# Product brief: strong digital servo, standard size

## Who needs it and why
- We supply builders of small robots and large models, who fit servos into their own machines.
- Their arms and steering strip weak gears and overheat. They want a metal-geared digital servo that fits the brackets they already have.

## Performance
- Stall torque 25 kg·cm (2.45 N·m) at 7.4 V; must survive 2.79 N·m on a full pack
- 60° in 0.11 s at 7.4 V, unloaded
- Lasting load 0.8 N·m: 4 kg carried on a 20 mm horn
- Travel at least 50° each way on 900 to 2100 µs pulses, with a positive end stop beyond
- Free play at the horn under 1°

## Fit
- Drops through a 42 × 21 mm opening with an 8 mm wide lead notch at the output end; 32 mm of room below the bracket
- Bracket screws: four 4.5 mm holes on 49.4 × 10 mm
- Output axis 10 mm from the pattern's centre, on its long centreline
- Output: 25-tooth servo spline, 5.9 mm across, tapped M3, tip 15.8 mm above the bracket face
- Supply 5.0 to 8.4 V; three-way plug at 2.54 mm pitch, lead at least 250 mm
- Mass up to 95 g with lead

## Environment and service
- Outdoors to 35 °C; dust, rain and hosing down (IP65)
- Gears can be inspected and replaced without disturbing the electronics

## Business
- 3,000 a year
- Works cost up to €55; tooling up to €10,000 in all
- Made by a small precision metalworking shop. Its finest gear cutter is module 0.3, and it has no foundry.

---

**What the torque and the opening leave me**

The output has to give 2.45 N·m and turn at 60° in 0.11 s, which is 91 rpm. A 20 mm horn turns the 2.8 N·m of a full pack into 140 N at its end. The lasting load is 4 kg × 9.81 × 0.02 m = 0.8 N·m. All of this must pass through a 42 × 21 mm opening, so I take a body 40 × 20 mm, 40.3 × 20.3 mm over its fins.

A motor lying down would take the length that the gears and sensor need. I stand it upright at the end away from the output, with the gears on a deck above it. The width allows 16 mm across.

A brushless motor would suit the duty, but it needs six switches and rotor sensing. The €55 aim decides for a bought brushed coreless motor, 16 × 19 mm, with a bridge of four. It has 1.3 Ω, 2.22 mN·m/A and a free speed of 31,000 rpm. I limit its mean current to 5.2 A, which gives 11.2 mN·m after its own friction.

With an estimated 78 % gear efficiency and 0.1 N·m lost in the output's plain bush, torque asks for a ratio of at least 2.55 / (0.0112 × 0.78) = 292. Gear drag should bring the motor down to about 29,900 rpm, so speed allows at most 29,900 / 91 = 329. The ratio must fall between the two.

**Four stages on three shaft lines**

A wheel in this width can be about 17.6 mm across, or 56 teeth of module 0.3. Against a 9-tooth pinion that gives 6.2, and three such stages reach only 241. So there are four: 51/9, 49/11, 50/11 and 42/15, or 321 in all. The first three share 9.2 mm centres through their profile shifts. The last has module 0.4 and 11.5 mm centres.

The gears zigzag between a pin at the motor's end and a centre pin, then drive the output. The end pin must stand exactly over the motor pinion. I carry it on a hollow tower, 6.8 mm across, with the pinion turning inside. A window 1.5 mm high lets wheel 1 slide in sideways to reach it. Wheel 2 then needs a hollow drum, 8 mm inside, to pass over the tower.

At 2.8 N·m the last mesh carries 2.8 / 0.0084 = 333 N. Over 5 mm of face, with a form factor of 0.35, that is about 480 MPa at the tooth root. The mesh before it has 133 N on 2.4 mm of module 0.3, or about 530 MPa. The slow gears therefore need hardened steel, and I use 16MnCr5 for all the wheels and pinions after the motor's. The motor pinion carries only 8 N and is brass.

A hob cannot run out against a wheel beside a small pinion. I cut them separately, turn the pinion's teeth down at one end, and press them into a broached hole of the same form. The teeth carry the torque, not friction. The pinions' bores are lapped after pressing.

The centre pin takes 333 N from the last mesh and 133 N from the one before, both in the same direction. Treated as freely supported, it bends with about 0.98 N·m. At 2.015 mm across that is 1,200 MPa. At 1.5 mm it would be nearly 3,000 MPa, which would bend it. The pressed foot and the spread load should lower the real figure to about 900 MPa. It is 100Cr6, hardened and ground, with a 1 mm radius into its 1.5 mm tip. A brass bush in the deck holds its foot, and brass bushes in the cover guide both tips.

**The output shaft and its short bearing span**

Wheel, shaft and spline are one piece of 16MnCr5. Torsion at the spline root, hollowed by the M3 thread, is 107 MPa. A 6 × 13 × 3.5 mm ball bearing sits inside the wheel on a deck boss. A plain tin-bronze bush, 6 × 10 × 2.5 mm, sits under the spline.

A ball bearing would be too weak in the bush's place. A horn pushing 140 N about 4.7 mm above it loads it with some 215 N, and the teeth add about 75 N. A ball bearing of this size has a static rating of 218 N, so repeated hard stalls could mark its races. It could not go lower, since wheel 3 runs 0.3 mm beneath it. A wider one would take spline length, as the tip height is fixed. On the bush, 290 N / (6 × 2.5 mm) is 19 MPa, and tin bronze takes about 40 MPa at this slow speed.

The bush slips onto the shaft and into the cover. Friction grips it harder at its 10 mm outside than at its greased 6 mm bore, so it stands still and the shaft turns in it. With a friction coefficient of 0.12 it costs 290 × 0.12 × 0.003 = 0.1 N·m at a full stall. Its friction and play are to be measured with the stall torque and free play. The lasting load gives only about 83 N. That is 0.03 N·m of friction, which adds 0.05 A while an arm rises but helps to hold it at rest, so the mean heat stays under the 4.4 W reckoned below.

The angle sensor is a 5 kΩ potentiometer directly under the output. Its shaft passes up through the boss into a moulded acetal coupling, where four crush ribs take out the play. A magnetic sensor would not wear, but would add a magnet and a chip; the potentiometer serves the cost aim. A spring pin in the output wheel meets shoulders in the cover at 90° each way.

**A case that sheds heat and water**

Before the bush's friction, the lasting load takes 1.6 A, so the winding makes 1.6² × 1.3 = 3.3 W cold, and 4.4 W at 105 °C, where it has 1.7 Ω. A plastic case would keep that in. Steel would carry it out, but my estimate of 37 g for three aluminium parts would become about 108 g, over the mass limit by itself. Die casting would use up the tooling money, and grooves all round are undercuts for a die. At 3,000 a year I mill 6061-T6 and anodise it black.

Five grooves, 0.55 mm deep, leave six fins and add about 30 % to the middle case's side area. The motor sits in a close pocket. Its pilot enters a seat reamed to 6.01 mm, which sets the first mesh.

Each cover joint has a 0.6 mm cord in a 0.45 mm gap, squeezed sideways by a quarter. This costs wall: 0.45 mm is left outside the seal, narrowing to 0.28 mm at the lip, and the lower spigot is only 0.35 mm thick where the motor pocket comes closest, and half that at its chamfered tip. Small rings seal the screws, an O-ring seals the shaft, and a grommet seals the lead.

Four long screws through all three case parts would be fewer, but opening the gears would release the electronics too. Each cover gets its own four M2 screws.

**Board and wires**

The board lies under the potentiometer, beside the motor. A foam pad presses it up against a ledge in the middle case, which takes heat from the switches. The controller limits current and eases off when the supply sags. Two motor wires and three potentiometer wires have service loops, so the board can come out. The lead is 300 mm of 22 AWG.

**Putting it together**

Wheel 1 with its pinion slides through the window, then both pins go in. From below come the potentiometer with its soldered board, the motor, the seal and the bottom cover. From above come gear 2, the output gear, gear 3, the output's bush and the seals. The top cover closes it. Servicing the upper gears takes out four screws and leaves the lower half shut.

**Check against the brief**

- Stall torque: 0.0112 × 321 × 0.78 = 2.8 N·m, and 2.7 N·m after the bush's 0.1. Met on paper with a cold winding, and still met at 71 % efficiency; to be tested.
- Surviving 2.79 N·m: the centre pin has 1,200 MPa at worst, against about 1,700 MPa for hardened 100Cr6. The upper bush has 290 N / 15 mm² = 19 MPa against about 40 MPa with a 20 mm horn, and the lower bearing some 350 N against 440 N. Those are met on paper. The gears aren't shown yet: hardened teeth take about 860 MPa, but pinion 2 has only 0.6 mm of steel under its 530 MPa roots, which has to be reckoned in before release.
- Speed: 29,900 / 321 = 93 rpm, or 60° in 0.107 s. That is only 2 % inside the limit on an estimated drag, so it stays open and is to be tested. If it is slower, the ratio must fall toward 292.
- Lasting load at 35 °C: I expect the winding to be 70 K warmer, 105 °C against its limit of 125 °C, but the controller already eases off at 110 °C. Not shown: the rise has to be worked out with the hot winding's 4.4 W, then tested. If it is too high, the motor's pocket needs heat-conducting paste.
- Travel: 58° each way on command, stops at 90°. Met.
- Free play: 0.24° in the teeth, 0.18° on the pins and 0.1° in the bearings, about 0.5°. Met on paper; cutting errors will add some, so to be measured.
- Fit: 40.3 × 20.3 mm in the opening, 28.8 mm below the bracket, and the lead's 6.6 mm boot in the notch. Holes, axis, spline and tip height are as asked. Met.
- Supply, plug and lead: 5.0 to 8.4 V, 2.54 mm pitch, 300 mm. Met.
- Mass: between 80 and 90 g with the lead, by estimate. That may come within 5 g of the limit, so a first servo has to be weighed.
- IP65: to be tested, with the thin rims watched. If they bend, the covers must grow outward, by up to 0.3 mm a side.
- Gear service: met for gears 2 and 3 and the output gear. Gear 1 also needs the centre pin drawn from its bush, which is to be tested. Missed for the motor pinion, which comes out below with the motor. It sits under the end pin, so I see no cheap cure: will the buyer accept motor and pinion as one spare, fitted from below?
- Shop: gears of module 0.3 and 0.4, nothing cast. Met.
- Works cost and tooling: not costed; to be done before release, broaches included. Milled cases, the brushed motor and the potentiometer serve them.

There is no holding brake, so a load can turn the horn when the power is off. An arm could drop on a hand, so the instructions, still to be written, must tell builders to balance a raised arm or give it a rest to land on, and to keep hands from under it.

In the model that follows, the motor pinion still comes out only from below. I won't release it until the buyer has accepted that, or I have worked out how to carry the end pin so that the pinion can be drawn from above.

design.py (build123d, millimetres) builds the pieces and their assembly, and ends with product, the parts list, where each made piece names the folder of its shop programs. Its other words: bodies: what moves as one, the first standing still; joins: how the copies of a body hold; joints: a tree, each at 0 in the pose drawn; after: joints that move first; loose: taken away before the rest moves; stops: copies that meet at the end of a range; couples: gears, screws, belts and cables; cables: drawn only; order: each copy with the way it comes from, and how far; show: about six seconds of the product at work; beside: lies by the product; yearly: how many are made in a year; spec: the ratings, loads, sizes and flows of such a product; turn: leaves its place by turning; drives: what moves each axis; tools: tool points with their payload. Part 1 of 2:

FILE: design.py
"""Standard-size digital servo, 25 kg cm: coreless motor, four steel spur stages, finned aluminium case."""

from collections import namedtuple
from math import acos, cos, degrees, pi, radians, sin, sqrt, tan

from build123d import *


# Case
CASE_L, CASE_W, CASE_R = 40, 20, 1.5
SEAM_Z, SHOULDER_Z, DECK_Z, POST_Z = 6.2, 23.8, 25.2, 26.3
FINS, FIN_Z, FIN_T, FIN_PITCH, FIN_OUT, GROOVE_IN = 6, 8.3, 1, 2.5, 0.15, 0.4
SPIGOT_IN, SPIGOT_R, POST_W, EDGE = 0.9, 1.2, 3.2, 0.15
SCREW_X, SCREW_Y, SCREW_D = 17.6, 7.6, 2
RECESS_X, RECESS_L, RECESS_W, RECESS_H = 11.4, 7.2, 3.6, 0.3  # in the deck, round each screw of the potentiometer
SKIRT_Z, ROOF_Z = 4.5, 22.7  # end of the lower spigot, underside of the deck
THREAD_L, TAP_DRILL_D, RUN_OUT = 4.4, 1.6, 1  # corner threads
CAVITY_X0, CAVITY_X1, CAVITY_W, CAVITY_R, CAVITY_CUT = -1.8, 18.2, 16.6, 3.2, 4  # room for potentiometer and board
LEDGE_Z, LEDGE_W, EAR_ROOM_L, EAR_ROOM_W = 8.8, 1, 15.8, 6.6  # the board stops on this ledge, and the potentiometer's ears pass it
END_LEDGE_W = 0.5  # at the output end it meets only the board's bare rim
FIT, LEAD_IN, RAMP, PRESS = 0.05, 0.3, 30, 0.02  # play of a spigot a side, lead-in and its angle on the case joints, play a side inside the bought parts
SEAL_CORD, REBATE_W, REBATE_H = 0.6, 0.45, 1  # each cover squeezes its seal sideways by a quarter, and the seal fills 63 % of the rebate
RIM_GAP = 0.05  # the covers seat round their screws, so their rims stand clear
CLEAR_D, HEAD_SEAT_D, RING_SEAT_D, RING_SEAT_H, RING_CORD = 2.2, 4, 3.2, 0.4, 0.5  # screw holes of both covers

# Shaft lines: both pins are pressed into the deck and stand still; the gears turn on them in grease
OUTPUT_X, LAST_CENTRES, CENTRES = 10, 11.5, 9.2
CENTRE_X = OUTPUT_X - LAST_CENTRES
END_X = CENTRE_X - CENTRES
PIN_D, PIN_TOP = 1.5, 37.8
PIN_PLAY, PIN_PRESS, TIP_PLAY = 0.015, 0.015, 0.01  # in a gear, in the deck, in the cover
BUSH_BORE, END_PIN_L = 2, 10
BLEND_Z, BLEND_R = 36.2, 1  # the centre pin's body blends into its tip: 750 MPa there at 2.45 N m, notch included, and 810 in the body
BUSH_D, BUSH_PRESS, BUSH_L, FLANGE_D, FLANGE_T = 3, 0.03, 2, 4, 0.3  # in the deck
SLEEVE_D, SLEEVE_L = 2.6, 2.1  # the cover's bushes, which the teeth of wheel 3 clear sideways
TOWER_D, TOWER_Z, TOWER_BORE, TOWER_BORE_Z = 6.8, 30.5, 4.2, 27.2  # carries the end pin over the motor pinion
WINDOW_W, WINDOW_H = 16.6, 1.5  # wheel 1 slides in through it
CENTRE_PIN_D = BUSH_BORE + PIN_PRESS
CENTRE_BORE, END_BORE, SLEEVE_BORE, TIGHT_BORE = CENTRE_PIN_D + PIN_PLAY, PIN_D + PIN_PLAY, PIN_D + TIP_PLAY, PIN_D - PIN_PRESS

# Gears: 51/9 x 49/11 x 50/11 x 42/15 = 321 to 1. Lost motion at the spline: 0.24 in the teeth + 0.18 on the pins + 0.1 in the bearings = 0.5 degrees.
Gear = namedtuple("Gear", "module teeth shift", defaults=(0,))
MOTOR_PINION = Gear(0.3, 9, 0.4)
WHEEL_1 = Gear(0.3, 51, 0.2)  # with more backlash than the slow stages; 62 teeth of module 0.25 are finer than the finest hob
PINION_1 = Gear(0.3, 11, 0.42)
WHEEL_2, PINION_2 = Gear(0.3, 49, 0.3), Gear(0.3, 11, 0.32)
WHEEL_3, PINION_3 = Gear(0.3, 50, -0.15), Gear(0.4, 15, 0.26)
OUTPUT_WHEEL = Gear(0.4, 42)
PRESSURE_ANGLE, BACKLASH = 20, 0.012
WHEEL_1_T, PINION_1_L = 0.9, 3.1
WHEEL_2_Z, WHEEL_2_T, DRUM_D, DRUM_H, DRUM_EDGE, PINION_2_L = 26.8, 1, 9.8, 5.3, 0.4, 5.8
DRUM_BORE, DRUM_ROOF = 8, 1.5
WHEEL_3_Z, WHEEL_3_T, WEB_T, DISH_D, DISH_FLOOR_D = 34, 2.4, 1.8, 13, 11.4
SMALL_STUB_D, SMALL_PILOT_D, LARGE_STUB_D, LARGE_PILOT_D = 3.6, 3.1, 6.1, 5.6  # turned-down teeth in a broached hole
STUB_PRESS = 0.01
MOTOR_PINION_Z, MOTOR_PINION_L = 24.6, 2.2
GEAR_1_Z = DECK_Z + FLANGE_T + FIT
PINION_2_Z = WHEEL_2_Z + DRUM_H - DRUM_ROOF
PINION_3_Z = GEAR_1_Z + PINION_1_L + FIT
PINION_3_L = WHEEL_3_Z + WEB_T - PINION_3_Z

# Output: 25T servo spline, 5.9 across, tapped M3 for a horn screw
SPLINE_TEETH, SPLINE_D, SPLINE_ROOT_D, SPLINE_L, SPLINE_EDGE, HORN_SCREW_D = 25, 5.9, 5.3, 4.2, 0.35, 3
SPLINE_CUT_L = 3.9  # the gaps are broached and end square, as no hob is so fine
HORN_THREAD_L, HORN_DRILL_D = 5.5, 2.5
OUTPUT_Z, OUTPUT_T, HUB_D, HUB_FILLET, BEARING_Z, TIP_Z = 28.5, 5.2, 6.6, 0.5, 36.7, 44.6
Bearing = namedtuple("Bearing", "bore d width inner_d outer_bore ball_d balls")
Bush = namedtuple("Bush", "bore d width")
UPPER = Bush(6, 10, 2.5)  # plain tin bronze: at 2.79 N m, 75 N from the teeth and 215 N from a 20 mm horn make 19 MPa, at the lasting torque a third of that
LOWER = Bearing(6, 13, 3.5, 8.1, 10.9, 2, 8)  # L-1360, static rating 440 N: 240 N from the teeth at 2.45 N m, and 70 N from that horn
COLLAR_D, COLLAR_H = 14.4, 1  # under the output wheel, round the lower bearing
SHAFT_CORD = 1
STRETCH, END_FLOAT = 0.2, 0.1  # of the O-ring on its shaft; of each gear under the cover
BEARING_FIT = 0.01  # the lower bearing is so tight in the wheel; its inner ring slips on with this play, and so does the upper bush, inside and outside
VENT_D, VENT_R, VENT_ANGLE, VENT_RISE = 1.2, 3.8, -82, 1.5
RELIEF_D, RELIEF_H, BOSS_D = 12, 0.3, 7.6  # each shoulder of the lower bearing meets one ring
STOP_D, STOP_WALL, STOP_L, STOP_R, STOP_OUT = 2, 0.4, 4, 6.4, 2
COUPLING_D, COUPLING_T, FLAT_R = 5, 2.2, 0.9  # one flat, so the potentiometer goes in one way only
COUPLING_PRESS, COUPLING_PLAY = 0.08, 0.16  # pressing it in takes up half the play of its hole
CRUSH_D, CRUSH_IN, CRUSH_Y, CRUSH_ANGLE = 0.6, 0.04, 0.8, 135  # four crush ribs hold the potentiometer's shaft without play, two on its flat
KEY_R, KEY_W, KEY_H = 3.5, 1.6, 1  # a key clocks the coupling and keeps the neutral from creeping
TRAVEL, POSE = 90, 30
JOURNAL_D, SEAT_D, LOWER_SEAT_D = UPPER.bore - BEARING_FIT, UPPER.d + BEARING_FIT, LOWER.d - BEARING_FIT
LOWER_Z = OUTPUT_Z - COLLAR_H
BOSS_Z = LOWER_Z + LOWER.width
STOP_Z = OUTPUT_Z + OUTPUT_T + STOP_OUT - STOP_L
COUPLING_Z = BOSS_Z + RELIEF_H

# Motor and potentiometer
MOTOR_D, MOTOR_L, MOTOR_SHAFT_D, MOTOR_PILOT_D, MOTOR_PILOT_H = 16, 19, 1.5, 6, 1
PILOT_PLAY, CHIP_ROOM_D, CHIP_ROOM_H = 0.01, 5.8, 0.5  # the motor's pilot, h7, sets the first mesh, so its seat is reamed H7
MOUTH_D, MOUTH_X = 16.5, END_X + 0.25  # the lead-in of the motor's pocket keeps off the thin end wall
TAB_X, TAB_Y, TAB_L = 3, 4.5, 1.4  # the motor's solder tabs
POT_D, POT_H, POT_SHAFT_D, POT_PILOT_D, POT_PILOT_H = 11, 6.5, 3, 5, 1.2
EAR_W, EAR_T, POT_LUG_X, POT_LUG_PITCH, POT_LUG_L = 3.4, 4.2, -4.8, 2, 2
MOUNT_Y, MOUNT_D, MOUNT_HEAD_D, MOUNT_CLEAR_D, MOUNT_SINK = 6, 1.6, 3, 1.8, 0.1
MOTOR_SCREW_L, MOTOR_THREAD_L, POT_SCREW_L = 4, 2.2, 6  # one diameter of thread in the steel can, over two in the plastic ears

# Bottom cover, board and lead
FLOOR_T, TRAY_W, TRAY_X, MOTOR_FLOOR_Z, MOTOR_ROOM_R = 1, 14.8, 18.7, 3.2, 8.2
PILLAR_R, POCKET_R, NOOK_R = 2.7, 1.6, 0.8
BASE_SEAT_Z, BASE_SCREW_L = 2.1, 6
BOARD_T, BOARD_PLAY = 1, 0.15
FOAM_L, FOAM_W, FOAM_T, FOAM_X, FOAM_R = 8, 10, 7.5, 6.5, 1  # a firm grade; squeezed by 0.7, it presses the board up against its ledge
LEAD_PADS = [(12.6, y) for y in (-2.1, 0, 2.1)]  # minus, plus, signal
MOTOR_PADS = [(1.2, y) for y in (-4, 4)]
POT_PADS = [(0.2, y) for y in (-1.7, 0, 1.7)]  # minus, wiper, 3.3 V
FILM_L, FILM_W, FILM_T, FILM_X, FILM_R = 18, 12, 0.2, -7.5, 3
NOTCH_W, NOTCH_Z = 5.6, 1.6  # open to the seam, for a lead that is already soldered to the board
ANCHOR_W, ANCHOR_T, BOOT_L, LIP, SQUEEZE = 9.2, 1.5, 1.3, 0.5, 0.15  # the grommet's flange behind the wall, its boot, and its oversize a side
CORE_D, LEAD_BEND = 1.3, 4.7
PLUG_L, PLUG_W, PLUG_T, PLUG_PITCH = 14, 7.9, 2.6, 2.54  # JR servo plug
MOTOR_WIRE_D, POT_WIRE_D, MOTOR_LOOP_R, POT_LOOP_R = 1, 0.7, 3.1, 2.2  # service loops let the board come out of the case
COIL_X, COIL_Y, COIL_R, COIL_PITCH, COIL_TURNS = 9, 26, 15, 1.45, 3.25
BASE_H, BOARD_Z, LEAD_Z = SEAM_Z - RIM_GAP, LEDGE_Z - BOARD_T, (NOTCH_Z + SKIRT_Z) / 2

# Top cover: standard servo lugs, four holes of 4.5 on 49.4 x 10
LUG_SPAN, LUG_Z, LUG_T, LUG_HOLE_D, LUG_HOLE_X, LUG_HOLE_Y, LUG_SLOT = 54.2, 28.8, 2.5, 4.5, 24.7, 5, 2.6
RIB_W, RIB_H = 1.4, 1.6  # on each lug
COVER_Z, HUMP_Z, HUMP_W, SLOPE_X, SLOPE_DROP, COVER_EDGE = 37.8, 39.4, 16, -12.7, 1, 0.4
NOSE_D, NOSE_Z, CROWN_D, TOP_Z = 13.4, 40.2, 10.8, 40.9
ROOM_Z, OUTPUT_ROOM_R, WHEEL_ROOM_R, PINION_ROOM_R = 34.1, 9.1, 8.2, 3.2
STOP_ROOM_Z, CEILING_Z, PAD_D, PAD_Z = 36, 36.9, 5, 36.1
GLAND_D, GLAND_H, GLAND_EDGE, SHAFT_HOLE_D = 7.65, 1.1, 0.3, 6.2  # squeezes the shaft's O-ring by a sixth
COVER_SEAT_Z, COVER_SCREW_L = 35.3, 12
ASIDE_X, ASIDE_TURN, ASIDE_LIFT = -66, 90, 48
RIM_Z, SCREW_TIP_Z = SHOULDER_Z + RIM_GAP, COVER_SEAT_Z - COVER_SCREW_L
GLAND_Z = BEARING_Z + UPPER.width + END_FLOAT
PILOT_SEAT_D, PILOT_SEAT_Z = MOTOR_PILOT_D + PILOT_PLAY, ROOF_Z + MOTOR_PILOT_H + 2 * FIT

ON_PLANE, UNDER_PLANE = (Align.CENTER, Align.CENTER, Align.MIN), (Align.CENTER, Align.CENTER, Align.MAX)
CORNERS = [(sx * SCREW_X, sy * SCREW_Y) for sx in (-1, 1) for sy in (-1, 1)]
MOTOR_SCREWS = [(END_X, s * MOUNT_Y) for s in (-1, 1)]
POT_SCREWS = [(OUTPUT_X, s * MOUNT_Y) for s in (-1, 1)]
LUG_HOLES = [(sx * LUG_HOLE_X, sy * LUG_HOLE_Y) for sx in (-1, 1) for sy in (-1, 1)]
RECESSES = [(RECESS_X, s * MOUNT_Y) for s in (-1, 1)]
SLEEVES = [(CENTRE_X, PINION_3_Z + PINION_3_L + END_FLOAT), (END_X, PINION_2_Z + PINION_2_L + END_FLOAT)]
RAMP_W = LEAD_IN * tan(radians(RAMP))


def level(z):
    return Plane.XY.offset(z)


def polar(r, angle):
    return r * cos(radians(angle)), r * sin(radians(angle))


def tip_d(gear):
    return gear.module * (gear.teeth + 2 + 2 * gear.shift)


def root_d(gear):
    return gear.module * (gear.teeth - 2.5 + 2 * gear.shift)


def base_d(gear):
    return gear.module * gear.teeth * cos(radians(PRESSURE_ANGLE))


def half_tooth(gear, d):
    """Half the angle of an involute tooth on the circle d."""
    pressure, roll = radians(PRESSURE_ANGLE), acos(min(base_d(gear) / d, 1))
    thickness = gear.module * (pi / 2 + 2 * gear.shift * tan(pressure)) - BACKLASH
    return degrees(thickness / (gear.module * gear.teeth) + tan(pressure) - pressure - tan(roll) + roll)


def teeth(gear):
    """The outline of a spur gear, with a tooth on +x."""
    root, tip, pitch = root_d(gear), tip_d(gear), 360 / gear.teeth
    foot = max(root, base_d(gear))
    flank = [(d / 2, half_tooth(gear, d)) for d in (foot, (2 * foot + tip) / 3, tip)]
    edges = []
    for k in range(gear.teeth):
        rising, falling = ([polar(r, k * pitch + side * a) for r, a in flank] for side in (-1, 1))
        gap = [polar(root / 2, k * pitch + flank[0][1]), polar(root / 2, (k + 1) * pitch - flank[0][1])]
        edges += [Edge.make_three_point_arc(*rising), Edge.make_line(rising[2], falling[2]), Edge.make_three_point_arc(*falling[::-1]), Edge.make_line(*gap)]
        if foot > root:
            edges += [Edge.make_line(falling[0], gap[0]), Edge.make_line(gap[1], polar(foot / 2, (k + 1) * pitch - flank[0][1]))]
    return Face(Wire(edges))


def socket_points(pinion, pilot_d, stub_d):
    """The broached hole that grips a pinion's turned-down teeth."""
    points = []
    for k in range(pinion.teeth):
        for side, d in ((-1, pilot_d), (-1, stub_d), (0, stub_d), (1, stub_d), (1, pilot_d)):
            points.append(polar((d - STUB_PRESS) / 2, k * 360 / pinion.teeth + side * half_tooth(pinion, d)))
    return points


def case_outline(inset=0):
    with BuildSketch() as outline:
        RectangleRounded(CASE_L - 2 * inset, CASE_W - 2 * inset, CASE_R - inset)
    return outline.sketch


def spigot_outline(grown=0):
    with BuildSketch() as outline:
        RectangleRounded(CASE_L - 2 * (SPIGOT_IN - grown), CASE_W - 2 * (SPIGOT_IN - grown), SPIGOT_R + grown)
    return outline.sketch


def post_outlines():
    with BuildSketch() as posts:
        with GridLocations(CASE_L - 2 * SPIGOT_IN - POST_W, CASE_W - 2 * SPIGOT_IN - POST_W, 2, 2):
            Rectangle(POST_W, POST_W)
        fillet([v for v in posts.vertices() if abs(v.X) < SCREW_X and abs(v.Y) < SCREW_Y], 0.5)
        add(spigot_outline(), mode=Mode.INTERSECT)
    return posts.sketch


def cavity_outline(ledge=0):
    """Its two corners at the output end are cut off, to pass the screws."""
    x, y = CAVITY_X1 - ledge, CAVITY_W / 2 - ledge
    with BuildSketch() as outline:
        Polygon((CAVITY_X0, -y), (x - CAVITY_CUT, -y), (x, CAVITY_CUT - y), (x, y - CAVITY_CUT), (x - CAVITY_CUT, y), (CAVITY_X0, y), align=None)
        fillet(outline.vertices(), CAVITY_R)
        with Locations((OUTPUT_X, 0)):
            SlotOverall(EAR_ROOM_L, EAR_ROOM_W, rotation=90)
    return outline.sketch


def upper_cavity_outline():
    """The ledge is wide beside the MOSFETs, whose heat it takes, and narrow round the chips and their tracks."""
    with BuildSketch() as outline:
        add(cavity_outline(END_LEDGE_W))
        with Locations((OUTPUT_X, 0)):
            Rectangle(CASE_L, CASE_W, align=(Align.MAX, Align.CENTER), mode=Mode.SUBTRACT)
        add(cavity_outline(LEDGE_W))
    return outline.sketch


def recess_outlines():
    with BuildSketch() as recesses, Locations(*RECESSES):
        SlotOverall(RECESS_L, RECESS_W)
    return recesses.sketch


def make_middle_case():
    with BuildPart() as case:
        extrude(level(SEAM_Z) * case_outline(), SHOULDER_Z - SEAM_Z)
        extrude(level(FIN_Z) * case_outline(-FIN_OUT), (FINS - 1) * FIN_PITCH + FIN_T)
        groove = case_outline(-1) - case_outline(GROOVE_IN)
        for k in range(FINS - 1):
            extrude(level(FIN_Z + FIN_T + k * FIN_PITCH) * groove, FIN_PITCH - FIN_T, mode=Mode.SUBTRACT)
        # Spigots for both covers, and the corner posts
        extrude(level(SKIRT_Z) * spigot_outline(), DECK_Z - SKIRT_Z)
        extrude(level(DECK_Z) * post_outlines(), POST_Z - DECK_Z)
        extrude(level(SKIRT_Z) * cavity_outline(), LEDGE_Z - SKIRT_Z, mode=Mode.SUBTRACT)
        for at in ((END_X, 0, SKIRT_Z), *[(x, y, POST_Z) for x, y in CORNERS]):
            end = case.faces().filter_by(Axis.Z).sort_by(lambda face: face.distance_to(at))[0]
            chamfer(end.edges(), RAMP_W, LEAD_IN, reference=end)
        # Tower of the end pin, and boss of the lower bearing
        with Locations((END_X, 0, DECK_Z)):
            Cylinder(TOWER_D / 2, TOWER_Z - DECK_Z, align=ON_PLANE)
        with Locations((OUTPUT_X, 0, DECK_Z)):
            Cylinder(BOSS_D / 2, LOWER_Z - DECK_Z, align=ON_PLANE)
            Cylinder(JOURNAL_D / 2, BOSS_Z - DECK_Z, align=ON_PLANE)
        chamfer(case.edges().group_by(Axis.Z)[-1], LEAD_IN)
        with Locations((CENTRE_X, 0, DECK_Z)):
            Box(WINDOW_W, TOWER_D + 2, WINDOW_H, align=ON_PLANE, mode=Mode.SUBTRACT)
        extrude(level(DECK_Z) * recess_outlines(), -RECESS_H, mode=Mode.SUBTRACT)
        # Pockets of motor and potentiometer
        extrude(level(LEDGE_Z) * upper_cavity_outline(), ROOF_Z - LEDGE_Z, mode=Mode.SUBTRACT)
        for x, d, top in ((END_X, MOTOR_D + 2 * FIT, ROOF_Z), (END_X, PILOT_SEAT_D, PILOT_SEAT_Z), (END_X, CHIP_ROOM_D, PILOT_SEAT_Z + CHIP_ROOM_H), (END_X, TOWER_BORE, TOWER_BORE_Z),
                          (OUTPUT_X, POT_PILOT_D + 2 * FIT, ROOF_Z + POT_PILOT_H + 2 * FIT), (OUTPUT_X, POT_SHAFT_D + 4 * FIT, TIP_Z)):
            with Locations((x, 0, SKIRT_Z)):
                Cylinder(d / 2, top - SKIRT_Z, align=ON_PLANE, mode=Mode.SUBTRACT)
        with Locations((MOUTH_X, 0, SKIRT_Z)):
            Cone(MOUTH_D / 2, MOUTH_D / 2 - 1, 1, align=ON_PLANE, mode=Mode.SUBTRACT)
        # Seats and screw holes
        for x, d, mouth, floor in ((CENTRE_X, BUSH_D, DECK_Z, DECK_Z - BUSH_L), (END_X, TIGHT_BORE, TOWER_Z, PIN_TOP - END_PIN_L)):
            with Locations((x, 0, mouth)):
                CounterSinkHole(d / 2, d / 2 + LEAD_IN, mouth - floor, 90)
        for places, face in ((MOTOR_SCREWS, DECK_Z), (POT_SCREWS, DECK_Z - RECESS_H)):
            with Locations(level(face)), Locations(*places):
                CounterSinkHole(MOUNT_CLEAR_D / 2, MOUNT_HEAD_D / 2 + MOUNT_SINK, face - ROOF_Z, 90)
        for face in (level(POST_Z), -level(SKIRT_Z)):
            with Locations(face), Locations(*CORNERS):
                CounterBoreHole(TAP_DRILL_D / 2, SCREW_D / 2, THREAD_L, THREAD_L + RUN_OUT)
    return case.part


def tray_outline():
    with BuildSketch() as outline:
        with Locations((END_X, 0)):
            Circle(TRAY_W / 2)
            Rectangle(TRAY_X - END_X, TRAY_W, align=(Align.MIN, Align.CENTER))
        with Locations(*CORNERS[2:]):
            Circle(PILLAR_R, mode=Mode.SUBTRACT)
        fillet([v for v in outline.vertices() if OUTPUT_X < v.X < SCREW_X], POCKET_R)
        fillet([v for v in outline.vertices() if v.X > SCREW_X], NOOK_R)
    return outline.sketch


def make_bottom_cover():
    with BuildPart() as cover:
        extrude(case_outline(), BASE_H)
        chamfer(cover.edges().group_by(Axis.Z)[0], EDGE)
        # Seal rebate with its lead-in, mouth and tray
        extrude(level(SEAM_Z - REBATE_H) * spigot_outline(REBATE_W), REBATE_H, mode=Mode.SUBTRACT)
        extrude(level(BASE_H) * spigot_outline(REBATE_W + RAMP_W), -LEAD_IN, taper=RAMP, mode=Mode.SUBTRACT)
        extrude(level(SKIRT_Z) * spigot_outline(FIT), SEAM_Z, mode=Mode.SUBTRACT)
        extrude(level(FLOOR_T) * tray_outline(), SEAM_Z, mode=Mode.SUBTRACT)
        with Locations((END_X, 0, MOTOR_FLOOR_Z)):
            Cylinder(MOTOR_ROOM_R, SEAM_Z, align=ON_PLANE, mode=Mode.SUBTRACT)
        with Locations((TRAY_X, 0, NOTCH_Z)):
            Box(NOTCH_W, NOTCH_W, SEAM_Z, align=ON_PLANE, mode=Mode.SUBTRACT)
        with Locations(*CORNERS):
            for d, depth in ((HEAD_SEAT_D, BASE_SEAT_Z), (RING_SEAT_D, BASE_SEAT_Z + RING_SEAT_H), (CLEAR_D, SEAM_Z)):
                Cylinder(d / 2, depth, align=ON_PLANE, mode=Mode.SUBTRACT)
    return cover.part


def gear_room_outline():
    with BuildSketch() as outline:
        with Locations((OUTPUT_X, 0)):
            Circle(OUTPUT_ROOM_R)
        with Locations((END_X, 0)):
            Circle(WHEEL_ROOM_R)
        slope = degrees(acos((WHEEL_ROOM_R - OUTPUT_ROOM_R) / (OUTPUT_X - END_X)))
        Polygon(*[Vector(x, 0) + Vector(polar(r, side * slope)) for x, r, side in
                  ((OUTPUT_X, OUTPUT_ROOM_R, -1), (OUTPUT_X, OUTPUT_ROOM_R, 1), (END_X, WHEEL_ROOM_R, 1), (END_X, WHEEL_ROOM_R, -1))], align=None)
    return outline.sketch


def wheel_room_outline():
    with BuildSketch() as outline:
        with Locations((CENTRE_X, 0)):
            Circle(WHEEL_ROOM_R)
        with Locations((END_X, 0)):
            Circle(PINION_ROOM_R)
    return outline.sketch


def stop_room_outline():
    """The stop pin swings in this half round, and meets its straight side at each end of the travel."""
    with BuildSketch() as outline:
        with Locations((OUTPUT_X, 0)):
            Circle(WHEEL_ROOM_R)
        with Locations((OUTPUT_X - STOP_D / 2, 0)):
            Rectangle(CASE_W, CASE_W, align=(Align.MAX, Align.CENTER), mode=Mode.SUBTRACT)
        fillet([v for v in outline.vertices() if v.X < OUTPUT_X], POCKET_R)
    return outline.sketch


def hump_outline():
    with BuildSketch() as outline, Locations(((OUTPUT_X + END_X) / 2, 0)):
        SlotCenterToCenter(OUTPUT_X - END_X, HUMP_W)
    return outline.sketch


def lug_outline():
    with BuildSketch() as outline:
        RectangleRounded(LUG_SPAN, CASE_W, CASE_R)
        with Locations(*LUG_HOLES):
            Circle(LUG_HOLE_D / 2, mode=Mode.SUBTRACT)
        with GridLocations(LUG_SPAN, 2 * LUG_HOLE_Y, 2, 2):
            Rectangle(LUG_HOLE_D, LUG_SLOT, mode=Mode.SUBTRACT)
    return outline.sketch


def rib_outline():
    with BuildSketch() as outline:
        add(case_outline())
        Rectangle(LUG_SPAN, RIB_W)
        fillet([v for v in outline.vertices() if abs(v.Y) < RIB_W and abs(v.X) < LUG_HOLE_X], POCKET_R)
    return outline.sketch


def make_top_cover():
    with BuildPart() as cover:
        for outline, top, edge in ((case_outline(), COVER_Z, EDGE), (hump_outline(), HUMP_Z, COVER_EDGE)):
            extrude(level(RIM_Z) * outline, top - RIM_Z)
            chamfer(cover.edges().group_by(Axis.Z)[-1], edge)
        for d, top in ((NOSE_D, NOSE_Z), (CROWN_D, TOP_Z)):
            with Locations((OUTPUT_X, 0, HUMP_Z)):
                Cylinder(d / 2, top - HUMP_Z, align=ON_PLANE)
            chamfer(cover.edges().group_by(Axis.Z)[-1], COVER_EDGE)
        with BuildSketch(Plane.XZ):
            Polygon((SLOPE_X, HUMP_Z), (END_X - HUMP_W / 2, HUMP_Z), (END_X - HUMP_W / 2, HUMP_Z - SLOPE_DROP), align=None)
        extrude(amount=HUMP_W / 2, both=True, mode=Mode.SUBTRACT)
        # Lugs and their ribs
        extrude(level(LUG_Z) * lug_outline(), LUG_T)
        extrude(level(LUG_Z + LUG_T) * rib_outline(), RIB_H)
        with BuildSketch(Plane.XZ):
            with Locations((0, LUG_Z + LUG_T)):
                Polygon((LUG_SPAN / 2, 0), (LUG_SPAN / 2, RIB_H), (CASE_L / 2, RIB_H), align=None)
            mirror(about=Plane.YZ)
        extrude(amount=CASE_W / 2, both=True, mode=Mode.SUBTRACT)
        # Mouth, seal rebate with its lead-in, and gear rooms
        for outline, top in ((spigot_outline(FIT), POST_Z), (spigot_outline(REBATE_W), SHOULDER_Z + REBATE_H), (gear_room_outline(), ROOM_Z),
                             (stop_room_outline(), STOP_ROOM_Z), (wheel_room_outline(), CEILING_Z)):
            extrude(level(RIM_Z) * outline, top - RIM_Z, mode=Mode.SUBTRACT)
        extrude(level(RIM_Z) * spigot_outline(REBATE_W + RAMP_W), LEAD_IN, taper=RAMP, mode=Mode.SUBTRACT)
        with Locations((CENTRE_X, 0, PAD_Z)):
            Cylinder(PAD_D / 2, CEILING_Z - PAD_Z, align=ON_PLANE)
        # Seats of O-ring and bushes
        for x, d, top in ((OUTPUT_X, SEAT_D + 2 * LEAD_IN, CEILING_Z - LEAD_IN), (OUTPUT_X, SEAT_D, GLAND_Z), (OUTPUT_X, GLAND_D, GLAND_Z + GLAND_H), (OUTPUT_X, SHAFT_HOLE_D, TOP_Z),
                          *[(x, SLEEVE_D, z + SLEEVE_L) for x, z in SLEEVES]):
            with Locations((x, 0, ROOM_Z)):
                Cylinder(d / 2, top - ROOM_Z, align=ON_PLANE, mode=Mode.SUBTRACT)
        for x, d, mouth in ((OUTPUT_X, SEAT_D, CEILING_Z - LEAD_IN), (CENTRE_X, SLEEVE_D, PAD_Z), (END_X, SLEEVE_D, CEILING_Z)):
            with Locations((x, 0, mouth)):
                Cone(d / 2 + LEAD_IN, d / 2, LEAD_IN, align=ON_PLANE, mode=Mode.SUBTRACT)
        with Locations((OUTPUT_X, 0, GLAND_Z)):
            Cone(GLAND_D / 2 + GLAND_EDGE, GLAND_D / 2, GLAND_EDGE, align=ON_PLANE, mode=Mode.SUBTRACT)
        for d, floor in ((HEAD_SEAT_D, COVER_SEAT_Z), (RING_SEAT_D, COVER_SEAT_Z - RING_SEAT_H), (CLEAR_D, POST_Z)):
            with Locations(level(floor)), Locations(*CORNERS):
                Cylinder(d / 2, TOP_Z - floor, align=ON_PLANE, mode=Mode.SUBTRACT)
    return cover.part


def spline_gap_points():
    """One right-angled gap of the spline, on +x."""
    root = SPLINE_ROOT_D / 2
    return [(root + SPLINE_EDGE, -SPLINE_EDGE), (root, 0), (root + SPLINE_EDGE, SPLINE_EDGE)]


def key_outline():
    with BuildSketch() as outline:
        SlotOverall(KEY_R, KEY_W, align=(Align.MIN, Align.CENTER))
    return outline.sketch


def make_output_gear():
    height = TIP_Z - OUTPUT_Z
    with BuildPart() as gear:
        extrude(teeth(OUTPUT_WHEEL), OUTPUT_T)
        Cylinder(HUB_D / 2, BEARING_Z - OUTPUT_Z, align=ON_PLANE)
        fillet(gear.edges().filter_by(lambda e: e.is_closed).sort_by(Axis.Z)[0], HUB_FILLET)
        Cylinder(JOURNAL_D / 2, height - SPLINE_L, align=ON_PLANE)
        Cylinder(SPLINE_D / 2, height, align=ON_PLANE)
        chamfer(gear.edges().sort_by(Axis.Z)[-1], SPLINE_EDGE)
        with BuildSketch(level(height)), PolarLocations(0, SPLINE_TEETH):
            Polygon(*spline_gap_points()[::-1], align=None)
        extrude(amount=-SPLINE_CUT_L, mode=Mode.SUBTRACT)
        # Seats of the lower bearing and the coupling
        with Locations(level(-COLLAR_H)):
            Cylinder(COLLAR_D / 2, COLLAR_H, align=ON_PLANE)
            for d, top in ((LOWER_SEAT_D, BOSS_Z), (RELIEF_D, COUPLING_Z), (COUPLING_D, COUPLING_Z + COUPLING_T)):
                Cylinder(d / 2, top - LOWER_Z, align=ON_PLANE, mode=Mode.SUBTRACT)
        fillet(gear.edges().filter_by(lambda e: e.is_closed and abs(e.radius - COUPLING_D / 2) < PRESS).sort_by(Axis.Z)[-1], HUB_FILLET)
        for d, mouth in ((LOWER_SEAT_D, LOWER_Z), (COUPLING_D, COUPLING_Z)):
            with Locations(level(mouth - OUTPUT_Z)):
                Cone(d / 2 + LEAD_IN, d / 2, LEAD_IN, align=ON_PLANE, mode=Mode.SUBTRACT)
        with Locations(level(height)):
            CounterSinkHole(HORN_SCREW_D / 2, HORN_SCREW_D / 2 + EDGE, HORN_THREAD_L, 90)
            Hole(HORN_DRILL_D / 2, HORN_THREAD_L + RUN_OUT)
        extrude(key_outline(), COUPLING_Z - OUTPUT_Z + KEY_H, mode=Mode.SUBTRACT)
        for d, at, floor in ((STOP_D, (STOP_R, 0), STOP_Z - OUTPUT_Z), (VENT_D, polar(VENT_R, VENT_ANGLE), 0)):
            with Locations((*at, floor)):
                Cylinder(d / 2, OUTPUT_T + VENT_RISE - floor, align=ON_PLANE, mode=Mode.SUBTRACT)
    return gear.part


def pinion(gear, length, bore, mouth, stub_d, stub_l, stub_on_top=False):
    """A pinion that runs on its pin; where it enters its wheel, the teeth are turned down to a shoulder, with a lead-in."""
    end = level(length) if stub_on_top else -level(0)
    with BuildPart() as part:
        extrude(teeth(gear), length)
        with BuildSketch(Plane(end.origin, x_dir=end.x_dir, z_dir=-end.y_dir)):
            Polygon((stub_d / 2 - LEAD_IN, 0), (stub_d / 2, -LEAD_IN), (stub_d / 2, -stub_l), (tip_d(gear), -stub_l), (tip_d(gear), 0), align=None)
        revolve(axis=Axis.Z, mode=Mode.SUBTRACT)
        with Locations(end):
            CounterSinkHole(bore / 2, bore / 2 + mouth, length, 90)
    return part.part


def make_pinion_1():
    return pinion(PINION_1, PINION_1_L, CENTRE_BORE, EDGE, SMALL_STUB_D, WHEEL_1_T)


def make_pinion_2():
    return pinion(PINION_2, PINION_2_L, END_BORE, LEAD_IN, SMALL_STUB_D, DRUM_ROOF)


def make_pinion_3():
    return pinion(PINION_3, PINION_3_L, CENTRE_BORE, FIT, LARGE_STUB_D, WEB_T, stub_on_top=True)


def socket(gear, pilot_d, stub_d, mouth):
    """What a wheel loses to its pinion: the toothed hole, countersunk on the face mouth."""
    with BuildPart() as hole:
        with BuildSketch():
            Polygon(*socket_points(gear, pilot_d, stub_d), align=None)
        extrude(amount=DRUM_H)
        with Locations(mouth):
            Cone(pilot_d / 2 - EDGE, stub_d / 2 + FIT, (stub_d - pilot_d) / 2 + EDGE + FIT, align=UNDER_PLANE)
    return hole.part


def make_wheel_1():
    with BuildPart() as wheel:
        extrude(teeth(WHEEL_1), WHEEL_1_T)
        add(socket(PINION_1, SMALL_PILOT_D, SMALL_STUB_D, level(WHEEL_1_T)), mode=Mode.SUBTRACT)
    return wheel.part


def make_wheel_2():
    with BuildPart() as wheel:
        extrude(teeth(WHEEL_2), WHEEL_2_T)
        Cylinder(DRUM_D / 2, DRUM_H, align=ON_PLANE)
        chamfer(wheel.edges().group_by(Axis.Z)[-1], DRUM_EDGE)
        Cylinder(DRUM_BORE / 2, DRUM_H - DRUM_ROOF, align=ON_PLANE, mode=Mode.SUBTRACT)
        add(socket(PINION_2, SMALL_PILOT_D, SMALL_STUB_D, level(DRUM_H)), mode=Mode.SUBTRACT)
    return wheel.part


def make_wheel_3():
    with BuildPart() as wheel:
        extrude(teeth(WHEEL_3), WHEEL_3_T)
        with Locations(level(WEB_T)):
            Cone(DISH_FLOOR_D / 2, DISH_D / 2, WHEEL_3_T - WEB_T, align=ON_PLANE, mode=Mode.SUBTRACT)
        add(socket(PINION_3, LARGE_PILOT_D, LARGE_STUB_D, -level(0)), mode=Mode.SUBTRACT)
    return wheel.part


def make_motor_pinion():
    with BuildPart() as part:
        extrude(teeth(MOTOR_PINION), MOTOR_PINION_L)
        with Locations(-level(0)):
            CounterSinkHole(TIGHT_BORE / 2, TIGHT_BORE / 2 + EDGE, MOTOR_PINION_L, 90)
    return part.part


def blend_point(d, stock=0):
    """Radius and height above the foot at which the centre pin's blend, with so much stock on it, is d across."""
    return d / 2, BLEND_Z - DECK_Z + BUSH_L - sqrt((BLEND_R - stock) ** 2 - (BLEND_R + (PIN_D - d) / 2) ** 2)


def make_centre_pin():
    length, body, tip = PIN_TOP - DECK_Z + BUSH_L, CENTRE_PIN_D / 2, PIN_D / 2
    with BuildPart() as pin:
        with BuildSketch(Plane.XZ):
            with BuildLine():
                Polyline(blend_point(PIN_D), (tip, length - EDGE), (tip - EDGE, length), (0, length), (0, 0), (body - RAMP_W, 0), (body, LEAD_IN), blend_point(CENTRE_PIN_D))
                RadiusArc(blend_point(CENTRE_PIN_D), blend_point(PIN_D), BLEND_R)
            make_face()
        revolve(axis=Axis.Z)
    return pin.part


def bush(d, length, bore, flange_t=0):
    """Its body lies under z = 0, and the pin enters from above."""
    with BuildPart() as part:
        Cylinder((d + BUSH_PRESS) / 2, length, align=UNDER_PLANE)
        chamfer(part.edges().group_by(Axis.Z)[0], EDGE)
        if flange_t:
            Cylinder(FLANGE_D / 2, flange_t, align=ON_PLANE)
        with Locations(level(flange_t)):
            CounterSinkHole(bore / 2, bore / 2 + LEAD_IN, length + flange_t, 90)
    return part.part


def make_deck_bush():
    return bush(BUSH_D, BUSH_L, BUSH_BORE, FLANGE_T)


def make_cover_bush():
    return bush(SLEEVE_D, SLEEVE_L, SLEEVE_BORE)


def make_output_bush():
    """Slips onto the shaft and into the cover, where it stands still; with the cover off, it rides on the shaft."""
    return ring(UPPER.bore, UPPER.d, UPPER.width)


def tang_outline(play=0):
    with BuildSketch() as outline:
        Circle((POT_SHAFT_D + play) / 2)
        with Locations((FLAT_R + play / 2, 0)):
            Rectangle(POT_SHAFT_D, POT_SHAFT_D, align=(Align.MIN, Align.CENTER), mode=Mode.SUBTRACT)
    return outline.sketch


def make_coupling():
    with BuildPart() as coupling:
        Cylinder((COUPLING_D + COUPLING_PRESS) / 2, COUPLING_T, align=ON_PLANE)
        chamfer(coupling.edges().group_by(Axis.Z)[-1], LEAD_IN)
        extrude(key_outline(), KEY_H - 2 * FIT)
        extrude(tang_outline(COUPLING_PLAY), COUPLING_T, mode=Mode.SUBTRACT)
        chamfer(coupling.faces().sort_by(Axis.Z)[0].inner_wires()[0].edges(), LEAD_IN)
        back = CRUSH_D / 2 - CRUSH_IN
        with Locations(level(LEAD_IN)), Locations(*[at for s in (-1, 1) for at in ((FLAT_R + back, s * CRUSH_Y), polar(POT_SHAFT_D / 2 + back, s * CRUSH_ANGLE))]):
            Cylinder(CRUSH_D / 2, COUPLING_T - LEAD_IN, align=ON_PLANE)
    return coupling.part


def board_outline():
    with BuildSketch() as outline:
        add(cavity_outline())
        offset(amount=-BOARD_PLAY)
    return outline.sketch


def make_board():
    with BuildPart() as board:
        extrude(board_outline(), BOARD_T)
    return board.part


def make_film():
    with BuildPart() as film:
        with BuildSketch():
            RectangleRounded(FILM_L, FILM_W, FILM_R)
        extrude(amount=FILM_T)
    return film.part


def make_foam_pad():
    with BuildPart() as pad:
        with BuildSketch():
            RectangleRounded(FOAM_L, FOAM_W, FOAM_R)
        extrude(amount=FOAM_T)
    return pad.part


# Bought parts

def make_motor():
    """Can, end cap and the fixed magnet inside the winding; the mounting face is z = 0."""
    with BuildPart() as motor:
        Cylinder(MOTOR_D / 2, MOTOR_L, align=UNDER_PLANE)
        chamfer(motor.edges().filter_by(GeomType.CIRCLE), LEAD_IN)
        Cylinder(MOTOR_PILOT_D / 2, MOTOR_PILOT_H, align=ON_PLANE)
        chamfer(motor.edges().group_by(Axis.Z)[-1], LEAD_IN)
        with BuildSketch(Plane.XZ):
            Polygon((0, 2), (0, 2 - MOTOR_L), (7.1, 2 - MOTOR_L), (7.1, -2.8), (5.9, -2.8), (5.9, 3.6 - MOTOR_L),
                    (MOTOR_SHAFT_D / 2 + PRESS, 3.6 - MOTOR_L), (MOTOR_SHAFT_D / 2 + PRESS, 2), align=None)
        revolve(axis=Axis.Z, mode=Mode.SUBTRACT)
        with GridLocations(0, 2 * MOUNT_Y, 1, 2):
            Hole(MOUNT_D / 2, MOTOR_THREAD_L)
        with Locations((TAB_X, 0, -MOTOR_L - TAB_L)), GridLocations(0, 2 * TAB_Y, 1, 2):
            Box(0.3, 1.4, TAB_L, align=ON_PLANE)
    return motor.part


def make_motor_rotor():
    """Shaft, commutator disc and the self-supporting copper cup."""
    tip = MOTOR_PINION_Z + MOTOR_PINION_L - ROOF_Z
    with BuildPart() as rotor:
        with BuildSketch(Plane.XZ):
            Polygon((0, tip), (0, 2.2 - MOTOR_L), (6.9, 2.2 - MOTOR_L), (6.9, -3.2), (6.1, -3.2), (6.1, 3.4 - MOTOR_L),
                    (MOTOR_SHAFT_D / 2, 3.4 - MOTOR_L), (MOTOR_SHAFT_D / 2, tip), align=None)
        revolve(axis=Axis.Z)
        chamfer(rotor.edges().group_by(Axis.Z)[-1], EDGE)
    return rotor.part


def make_potentiometer():
    with BuildPart() as pot:
        Cylinder(POT_D / 2, POT_H, align=UNDER_PLANE)
        with BuildSketch():
            SlotCenterToCenter(2 * MOUNT_Y, EAR_W, rotation=90)
        extrude(amount=-EAR_T)
        Cylinder(POT_PILOT_D / 2, POT_PILOT_H, align=ON_PLANE)
        chamfer(pot.edges().group_by(Axis.Z)[-1], LEAD_IN)
        with Locations(level(1 - POT_H)):
            Cylinder(POT_SHAFT_D / 2 + PRESS, 2 * POT_H, align=ON_PLANE, mode=Mode.SUBTRACT)
            Cylinder(POT_D / 2 - 1.5, 1.5, align=ON_PLANE, mode=Mode.SUBTRACT)
        with GridLocations(0, 2 * MOUNT_Y, 1, 2):
            Hole(MOUNT_D / 2, EAR_T)
        with Locations((POT_LUG_X, 0, -POT_H - POT_LUG_L)), GridLocations(0, POT_LUG_PITCH, 1, 3):
            Box(0.3, 0.9, POT_LUG_L, align=ON_PLANE)
    return pot.part


def make_potentiometer_shaft():
    foot, tang = 1 + FIT - POT_H, COUPLING_Z - ROOF_Z - EDGE
    with BuildPart() as shaft:
        with Locations(level(foot)):
            Cylinder(POT_D / 2 - 1.7, 1.5 - 2 * FIT, align=ON_PLANE)
            Cylinder(POT_SHAFT_D / 2, tang - foot, align=ON_PLANE)
        extrude(level(tang) * tang_outline(), COUPLING_T)
        chamfer(shaft.edges().group_by(Axis.Z)[-1], LEAD_IN)
    return shaft.part


def ring(bore, outside, width):
    with BuildPart() as part:
        Cylinder(outside / 2, width, align=ON_PLANE)
        Cylinder(bore / 2, width, align=ON_PLANE, mode=Mode.SUBTRACT)
        chamfer(part.edges().filter_by(GeomType.CIRCLE), 0.1)
    return part.part


def inner_ring(bearing):
    """With the balls and their cage."""
    race = (bearing.bore + bearing.d) / 4
    with BuildPart() as inner:
        add(ring(bearing.bore, bearing.inner_d, bearing.width))
        with Locations(level(bearing.width / 2)):
            with PolarLocations(race, bearing.balls):
                Sphere(bearing.ball_d / 2)
            Torus(race, 0.25)
    return inner.part


def outer_ring(bearing):
    with BuildPart() as outer:
        add(ring(bearing.outer_bore, bearing.d, bearing.width))
        with Locations(level(bearing.width / 2)):
            Torus((bearing.bore + bearing.d) / 4, bearing.ball_d / 2 + PRESS, mode=Mode.SUBTRACT)
    return outer.part


def dowel(d, length):
    with BuildPart() as pin:
        Cylinder(d / 2, length, align=ON_PLANE)
        chamfer(pin.edges().filter_by(GeomType.CIRCLE), EDGE)
    return pin.part


def make_stop_pin():
    """ISO 8752 spring pin as fitted; its slit faces the output axis."""
    with BuildPart() as pin:
        add(dowel(STOP_D, STOP_L))
        Cylinder(STOP_D / 2 - STOP_WALL, STOP_L, align=ON_PLANE, mode=Mode.SUBTRACT)
        Box(STOP_D, 2 * FIT, STOP_L, align=(Align.MAX, Align.CENTER, Align.MIN), mode=Mode.SUBTRACT)
    return pin.part


def o_ring(bore, cord):
    with BuildPart() as seal:
        Torus((bore + cord) / 2, cord / 2)
    return seal.part


def make_case_seal():
    """A round O-ring, stretched over the spigot."""
    path = spigot_outline(SEAL_CORD / 2 - PRESS).face().outer_wire()
    with BuildPart() as seal:
        with BuildSketch(Plane(path @ 0, z_dir=path % 0)):
            Circle(SEAL_CORD / 2)
        sweep(path=path)
    return seal.part


def cap_screw(length):
    """ISO 4762 M2."""
    with BuildPart() as screw:
        Cylinder(1.9, 2, align=ON_PLANE)
        Cylinder(SCREW_D / 2, length, align=UNDER_PLANE)
        chamfer([screw.edges().sort_by(Axis.Z)[k] for k in (0, -1)], 0.2)
        with BuildSketch(level(2)):
            RegularPolygon(0.75, 6, major_radius=False)
        extrude(amount=-1.1, mode=Mode.SUBTRACT)
    return screw.part


def mount_screw(length):
    """ISO 7046 M1.6, countersunk with a cross recess; the head's top is z = 0."""
    head = (MOUNT_HEAD_D - MOUNT_D) / 2
    with BuildPart() as screw:
        with BuildSketch(Plane.XZ):
            Polygon((0, 0), (0, -length), (MOUNT_D / 2, -length), (MOUNT_D / 2, -head), (MOUNT_HEAD_D / 2, 0), align=None)
        revolve(axis=Axis.Z)
        for plane in (Plane.XZ, Plane.YZ):
            with BuildSketch(plane):
                Polygon((-0.85, 0), (-0.25, -0.8), (0.25, -0.8), (0.85, 0), align=None)
            extrude(amount=0.2, both=True, mode=Mode.SUBTRACT)
    return screw.part


def make_grommet():
    """Moulded onto the lead, and clamped in the notch by the middle case. Its flange lies behind the wall, and its tongue carries on the seal's rebate."""
    inside, spigot, wall, low, high = TRAY_X - ANCHOR_T, CASE_L / 2 - SPIGOT_IN, CASE_L / 2, NOTCH_Z - SQUEEZE, SKIRT_Z + SQUEEZE
    with BuildPart() as grommet:
        with BuildSketch(level(FLOOR_T)), Locations((TRAY_X - ANCHOR_T / 2, 0)):
            RectangleRounded(ANCHOR_T, ANCHOR_W, NOOK_R - SQUEEZE)
        extrude(amount=high - FLOOR_T)
        with BuildSketch(Plane.XZ):
            Polygon((TRAY_X, low), (wall, low), (wall, SEAM_Z + SQUEEZE), (spigot + REBATE_W, SEAM_Z + SQUEEZE), (spigot + REBATE_W, SEAM_Z - REBATE_H),
                    (spigot, SEAM_Z - REBATE_H), (spigot, high), (TRAY_X, high), align=None)
        extrude(amount=NOTCH_W / 2 + SQUEEZE, both=True)
        with BuildSketch(Plane.YZ.offset(wall)), Locations((0, (NOTCH_Z + SEAM_Z) / 2)):
            RectangleRounded(NOTCH_W + 2 * LIP, SEAM_Z - NOTCH_Z + 2 * LIP, NOOK_R)
        extrude(amount=BOOT_L, taper=10)
        with BuildSketch(Plane.YZ.offset(inside)), Locations((0, LEAD_Z)):
            SlotOverall(3 * CORE_D, CORE_D)
        extrude(amount=wall + BOOT_L - inside, mode=Mode.SUBTRACT)
    return grommet.part


def make_plug():
    """Stands on its edge; the cores enter at x = 0, and two bevelled edges key it."""
    with BuildPart() as plug:
        Box(PLUG_L, PLUG_T, PLUG_W, align=(Align.MIN, Align.CENTER, Align.MIN))
        chamfer(plug.edges().filter_by(Axis.X).group_by(Axis.Y)[0], 0.6)
        for x, size, depth in ((0, 1.8, 2), (PLUG_L, 1, 6)):
            with Locations((x, 0, PLUG_W / 2)), Locations(*[(0, 0, k * PLUG_PITCH) for k in (-1, 0, 1)]):
                Box(2 * depth, size, size, mode=Mode.SUBTRACT)
    return plug.part


def meshed(angle, gear, mate, toward):
    """The angle at which mate meshes with a gear that stands at angle; mate lies in the direction toward."""
    return toward + 180 + (gear.teeth * (toward - angle) - 180) / mate.teeth


ANGLE_3 = meshed(POSE, OUTPUT_WHEEL, PINION_3, 180)
ANGLE_2 = meshed(ANGLE_3, WHEEL_3, PINION_2, 180)
ANGLE_1 = meshed(ANGLE_2, WHEEL_2, PINION_1, 0)
MOTOR_ANGLE = meshed(ANGLE_1, WHEEL_1, MOTOR_PINION, 180)
PLUG_AT = Vector(COIL_X - 4.3, COIL_Y - 0.5, 0)


def on_axis(x, z, angle=0):
    return Location((x, 0, z), (0, 0, angle))


def lead_way(k):
    """Core k of the lead: straight down from its pad, round into the grommet, round the coil on its edge, and into the plug."""
    side, high, socket_z, inside = (k - 1) * CORE_D, (k + 0.5) * CORE_D, PLUG_W / 2 + (k - 1) * PLUG_PITCH, TRAY_X - ANCHOR_T
    way = [((*LEAD_PADS[k], BOARD_Z), (0, 0, -1)), ((inside, side, LEAD_Z), (1, 0, 0)), ((CASE_L / 2 + BOOT_L, side, LEAD_Z), (1, 0, 0)),
           ((CASE_L / 2 + BOOT_L + LEAD_BEND, LEAD_BEND + side, LEAD_Z + side), (0, 1, 0))]
    for step in range(round(8 * COIL_TURNS) + 1):
        x, y = polar(COIL_R - COIL_PITCH * step / 8, 45 * step)
        way.append(((COIL_X + x, COIL_Y + y, high), (*polar(1, 45 * step + 90), 0)))
    return way + [((PLUG_AT.X - LEAD_BEND, PLUG_AT.Y + LEAD_BEND, socket_z), (0, -1, 0)), ((PLUG_AT.X, PLUG_AT.Y, socket_z), (1, 0, 0))]


def motor_way(k):
    """From the tab on the far side, round a loop under the motor, and up to pad k; one wire crosses over the other."""
    side, tab, z = 1 - 2 * k, ROOF_Z - MOTOR_L - TAB_L / 2, FLOOR_T + FILM_T + (k + 0.6) * MOTOR_WIRE_D
    x, y, (pad_x, pad_y) = END_X - MOTOR_LOOP_R / 2, side * TAB_Y, MOTOR_PADS[k]
    return [((END_X + TAB_X, y, tab), (-1, 0, 0)), ((x, y, z), (-1, 0, 0)), ((x - MOTOR_LOOP_R, y - side * MOTOR_LOOP_R, z), (0, -side, 0)),
            ((x, y - 2 * side * MOTOR_LOOP_R, z), (1, 0, 0)), ((END_X + TAB_X - 1, y - 2 * side * MOTOR_LOOP_R, z), (1, 0, 0)), ((pad_x - MOTOR_LOOP_R, pad_y, z), (1, 0, 0)),
            ((pad_x, pad_y, z + MOTOR_LOOP_R), (0, 0, 1)), ((pad_x, pad_y, BOARD_Z), (0, 0, 1))]

def pot_way(k):
    """From lug k, up round a loop beside the potentiometer, and down to its pad."""
    x, y, lug, z = OUTPUT_X + POT_LUG_X - POT_LOOP_R, (k - 1) * POT_LUG_PITCH, ROOF_Z - POT_H - POT_LUG_L, ROOF_Z - POT_LOOP_R - POT_WIRE_D
    return [((x + POT_LOOP_R, y, lug), (-1, 0, 0)), ((x, y, lug + POT_LOOP_R), (0, 0, 1)), ((x, y, z), (0, 0, 1)), ((x - POT_LOOP_R, y, z + POT_LOOP_R), (-1, 0, 0)),
            ((x - 2 * POT_LOOP_R, y, z), (0, 0, -1)), ((*POT_PADS[k], LEDGE_Z), (0, 0, -1))]


def cable(d, colour, way):
    return {"d": d, "finish": f"{colour} plastic", "through": [["case", list(at), list(along)] for at, along in way]}


if __name__ == "__main__":
    lid = Location((ASIDE_X, 0, -SCREW_TIP_Z), (0, 0, ASIDE_TURN))
    flipped = Rotation(180, 0, 0)
    cover_bush, case_seal = make_cover_bush(), make_case_seal()
    motor_screw, pot_screw = mount_screw(MOTOR_SCREW_L), mount_screw(POT_SCREW_L)
    base_screw, cover_screw, screw_ring = cap_screw(BASE_SCREW_L), cap_screw(COVER_SCREW_L), o_ring(SCREW_D, RING_CORD)
    assembly = Compound(children=[
        Location() * make_middle_case(),  # Middle case-1
        Location() * make_bottom_cover(),  # Bottom cover-1
        lid * make_top_cover(),  # Top cover-1
        on_axis(CENTRE_X, DECK_Z) * make_deck_bush(),  # Deck bush-1
        *[lid * on_axis(x, z) * flipped * cover_bush for x, z in SLEEVES],  # Cover bush
        on_axis(CENTRE_X, DECK_Z - BUSH_L) * make_centre_pin(),  # Centre pin-1
        on_axis(END_X, PIN_TOP - END_PIN_L) * dowel(PIN_D, END_PIN_L),  # End pin-1
        on_axis(END_X, ROOF_Z) * make_motor(),  # Motor-1
        on_axis(END_X, ROOF_Z) * make_motor_rotor(),  # Motor rotor-1
        on_axis(END_X, MOTOR_PINION_Z, MOTOR_ANGLE) * make_motor_pinion(),  # Motor pinion-1
        on_axis(CENTRE_X, GEAR_1_Z, ANGLE_1) * make_wheel_1(),  # Wheel 1-1
        on_axis(CENTRE_X, GEAR_1_Z, ANGLE_1) * make_pinion_1(),  # Pinion 1-1
        on_axis(END_X, WHEEL_2_Z, ANGLE_2) * make_wheel_2(),  # Wheel 2-1
        on_axis(END_X, PINION_2_Z, ANGLE_2) * make_pinion_2(),  # Pinion 2-1
        on_axis(CENTRE_X, WHEEL_3_Z, ANGLE_3) * make_wheel_3(),  # Wheel 3-1
        on_axis(CENTRE_X, PINION_3_Z, ANGLE_3) * make_pinion_3(),  # Pinion 3-1
        on_axis(OUTPUT_X, OUTPUT_Z, POSE) * make_output_gear(),  # Output gear-1
        on_axis(OUTPUT_X, STOP_Z, POSE) * Pos(STOP_R, 0) * make_stop_pin(),  # Stop pin-1
        on_axis(OUTPUT_X, COUPLING_Z, POSE) * make_coupling(),  # Coupling-1
        on_axis(OUTPUT_X, LOWER_Z) * inner_ring(LOWER),  # Lower bearing inner ring-1
        on_axis(OUTPUT_X, LOWER_Z) * outer_ring(LOWER),  # Lower bearing outer ring-1
        on_axis(OUTPUT_X, BEARING_Z) * make_output_bush(),  # Output bush-1
        on_axis(OUTPUT_X, BEARING_Z + UPPER.width + SHAFT_CORD / 2) * o_ring(UPPER.bore - STRETCH, SHAFT_CORD),  # Shaft O-ring-1
        on_axis(OUTPUT_X, ROOF_Z) * make_potentiometer(),  # Potentiometer-1
        on_axis(OUTPUT_X, ROOF_Z, POSE) * make_potentiometer_shaft(),  # Potentiometer shaft-1
        *[Pos(x, y, DECK_Z - MOUNT_SINK) * motor_screw for x, y in MOTOR_SCREWS],  # Motor screw
        *[Pos(x, y, DECK_Z - RECESS_H - MOUNT_SINK) * pot_screw for x, y in POT_SCREWS],  # Potentiometer screw
        Pos(0, 0, BOARD_Z) * make_board(),  # Board-1
        Pos(FILM_X, 0, FLOOR_T) * make_film(),  # Film-1
        Pos(FOAM_X, 0, FLOOR_T) * make_foam_pad(),  # Foam pad-1
        *[Pos(0, 0, z) * case_seal for z in (SEAM_Z - REBATE_H / 2, SHOULDER_Z + SEAL_CORD / 2)],  # Case seal
        *[Pos(x, y, BASE_SEAT_Z) * flipped * base_screw for x, y in CORNERS],  # Base screw
        *[lid * Pos(x, y, COVER_SEAT_Z) * cover_screw for x, y in CORNERS],  # Cover screw
        *[Pos(x, y, BASE_SEAT_Z + RING_SEAT_H / 2) * screw_ring for x, y in CORNERS],  # Screw O-ring
        *[lid * Pos(x, y, COVER_SEAT_Z - RING_SEAT_H / 2) * screw_ring for x, y in CORNERS],  # Screw O-ring
        Location() * make_grommet(),  # Grommet-1
        Pos(PLUG_AT) * make_plug(),  # Plug-1
    ])


def copies(name, first, last):
    return [f"{name}-{k}" for k in range(first, last + 1)]


def made(folder, material, finish):
    return {"folder": folder, "material": material, "finish": finish}


def tapped(d, pitch, places, start, end):
    return [{"male": False, "d": d, "pitch": pitch, "from": [x, y, start], "to": [x, y, end]} for x, y in places]


def countersunk(length, finish):
    return {"bought": f"countersunk cross-recess screw ISO 7046 M1.6 x {length}, with a thread-locking patch", "material": "steel", "finish": finish,
            "threads": [{"male": True, "d": MOUNT_D, "pitch": 0.35, "from": [0, 0, -1], "to": [0, 0, -length]}]}


def hinge(name, x, z, **more):
    return {"name": name, "type": "hinge", "on": "case", "moves": name, "at": [x, 0, z], "axis": [0, 0, 1], **more}


def stage(follows, drive, gear, mate, between):
    return {"follows": follows, "drive": drive, "ratio": -mate.teeth / gear.teeth, "between": between}


def put(names, way, travel):
    return {"put": names if isinstance(names, list) else [names], "from": way, "travel": travel}


UP, DOWN = [0, 0, 1], [0, 0, -1]
ALUMINIUM, GEAR_STEEL, PIN_STEEL, BRASS = "aluminium 6061-T6", "case-hardening steel 16MnCr5", "bearing steel 100Cr6", "brass C360"
MOTOR = "coreless DC motor 16 x 19, 7.4 V, rated 1.6 A, 31000 rpm, 1.3 Ohm, 2.22 mNm/A, stall 12.3 mNm, winding to 125 C"
POT = "potentiometer 5 kOhm, conductive plastic, 220 degrees, 11 mm, flange mount"
LOWER_BEARING = "ball bearing L-1360 6 x 13 x 3.5, open, MC4 play, packed with grease"
MOUNT_HOLES = [(0, -MOUNT_Y), (0, MOUNT_Y)]
LID = ["Top cover-1", *copies("Cover bush", 1, 2), *copies("Screw O-ring", 5, 8), *copies("Cover screw", 1, 4)]

product = {
    "name": "Digital metal-gear servo, standard size, 25 kg cm",
    "yearly": 3000,
    "pieces": {
        "Middle case": made("middle_case", ALUMINIUM, "black anodised"),
        "Bottom cover": made("bottom_cover", ALUMINIUM, "black anodised"),
        "Top cover": made("top_cover", ALUMINIUM, "black anodised"),
        "Output gear": made("output_gear", GEAR_STEEL, "nickel"),
        **{f"{kind} {k}": made(f"{kind.lower()}_{k}", GEAR_STEEL, "steel") for kind in ("Wheel", "Pinion") for k in (1, 2, 3)},
        "Motor pinion": made("motor_pinion", BRASS, "brass"),
        "Centre pin": made("centre_pin", PIN_STEEL, "steel"),
        "Deck bush": made("deck_bush", BRASS, "brass"),
        "Cover bush": made("cover_bush", BRASS, "brass"),
        "Output bush": made("output_bush", "tin bronze CuSn8", "brass"),
        "Coupling": made("coupling", "acetal (POM)", "white plastic"),
        "Board": made("board", "FR4", "green plastic"),
        "Film": made("film", "PET", "clear"),
        "Foam pad": made("foam_pad", "foam", "dark grey foam"),
        "Motor": {"bought": MOTOR, "material": "steel", "finish": "zinc steel", "grams": 17, "threads": tapped(MOUNT_D, 0.35, MOUNT_HOLES, 0, -MOTOR_THREAD_L)},
        "Motor rotor": {"bought": MOTOR, "material": "copper", "finish": "copper", "grams": 3},
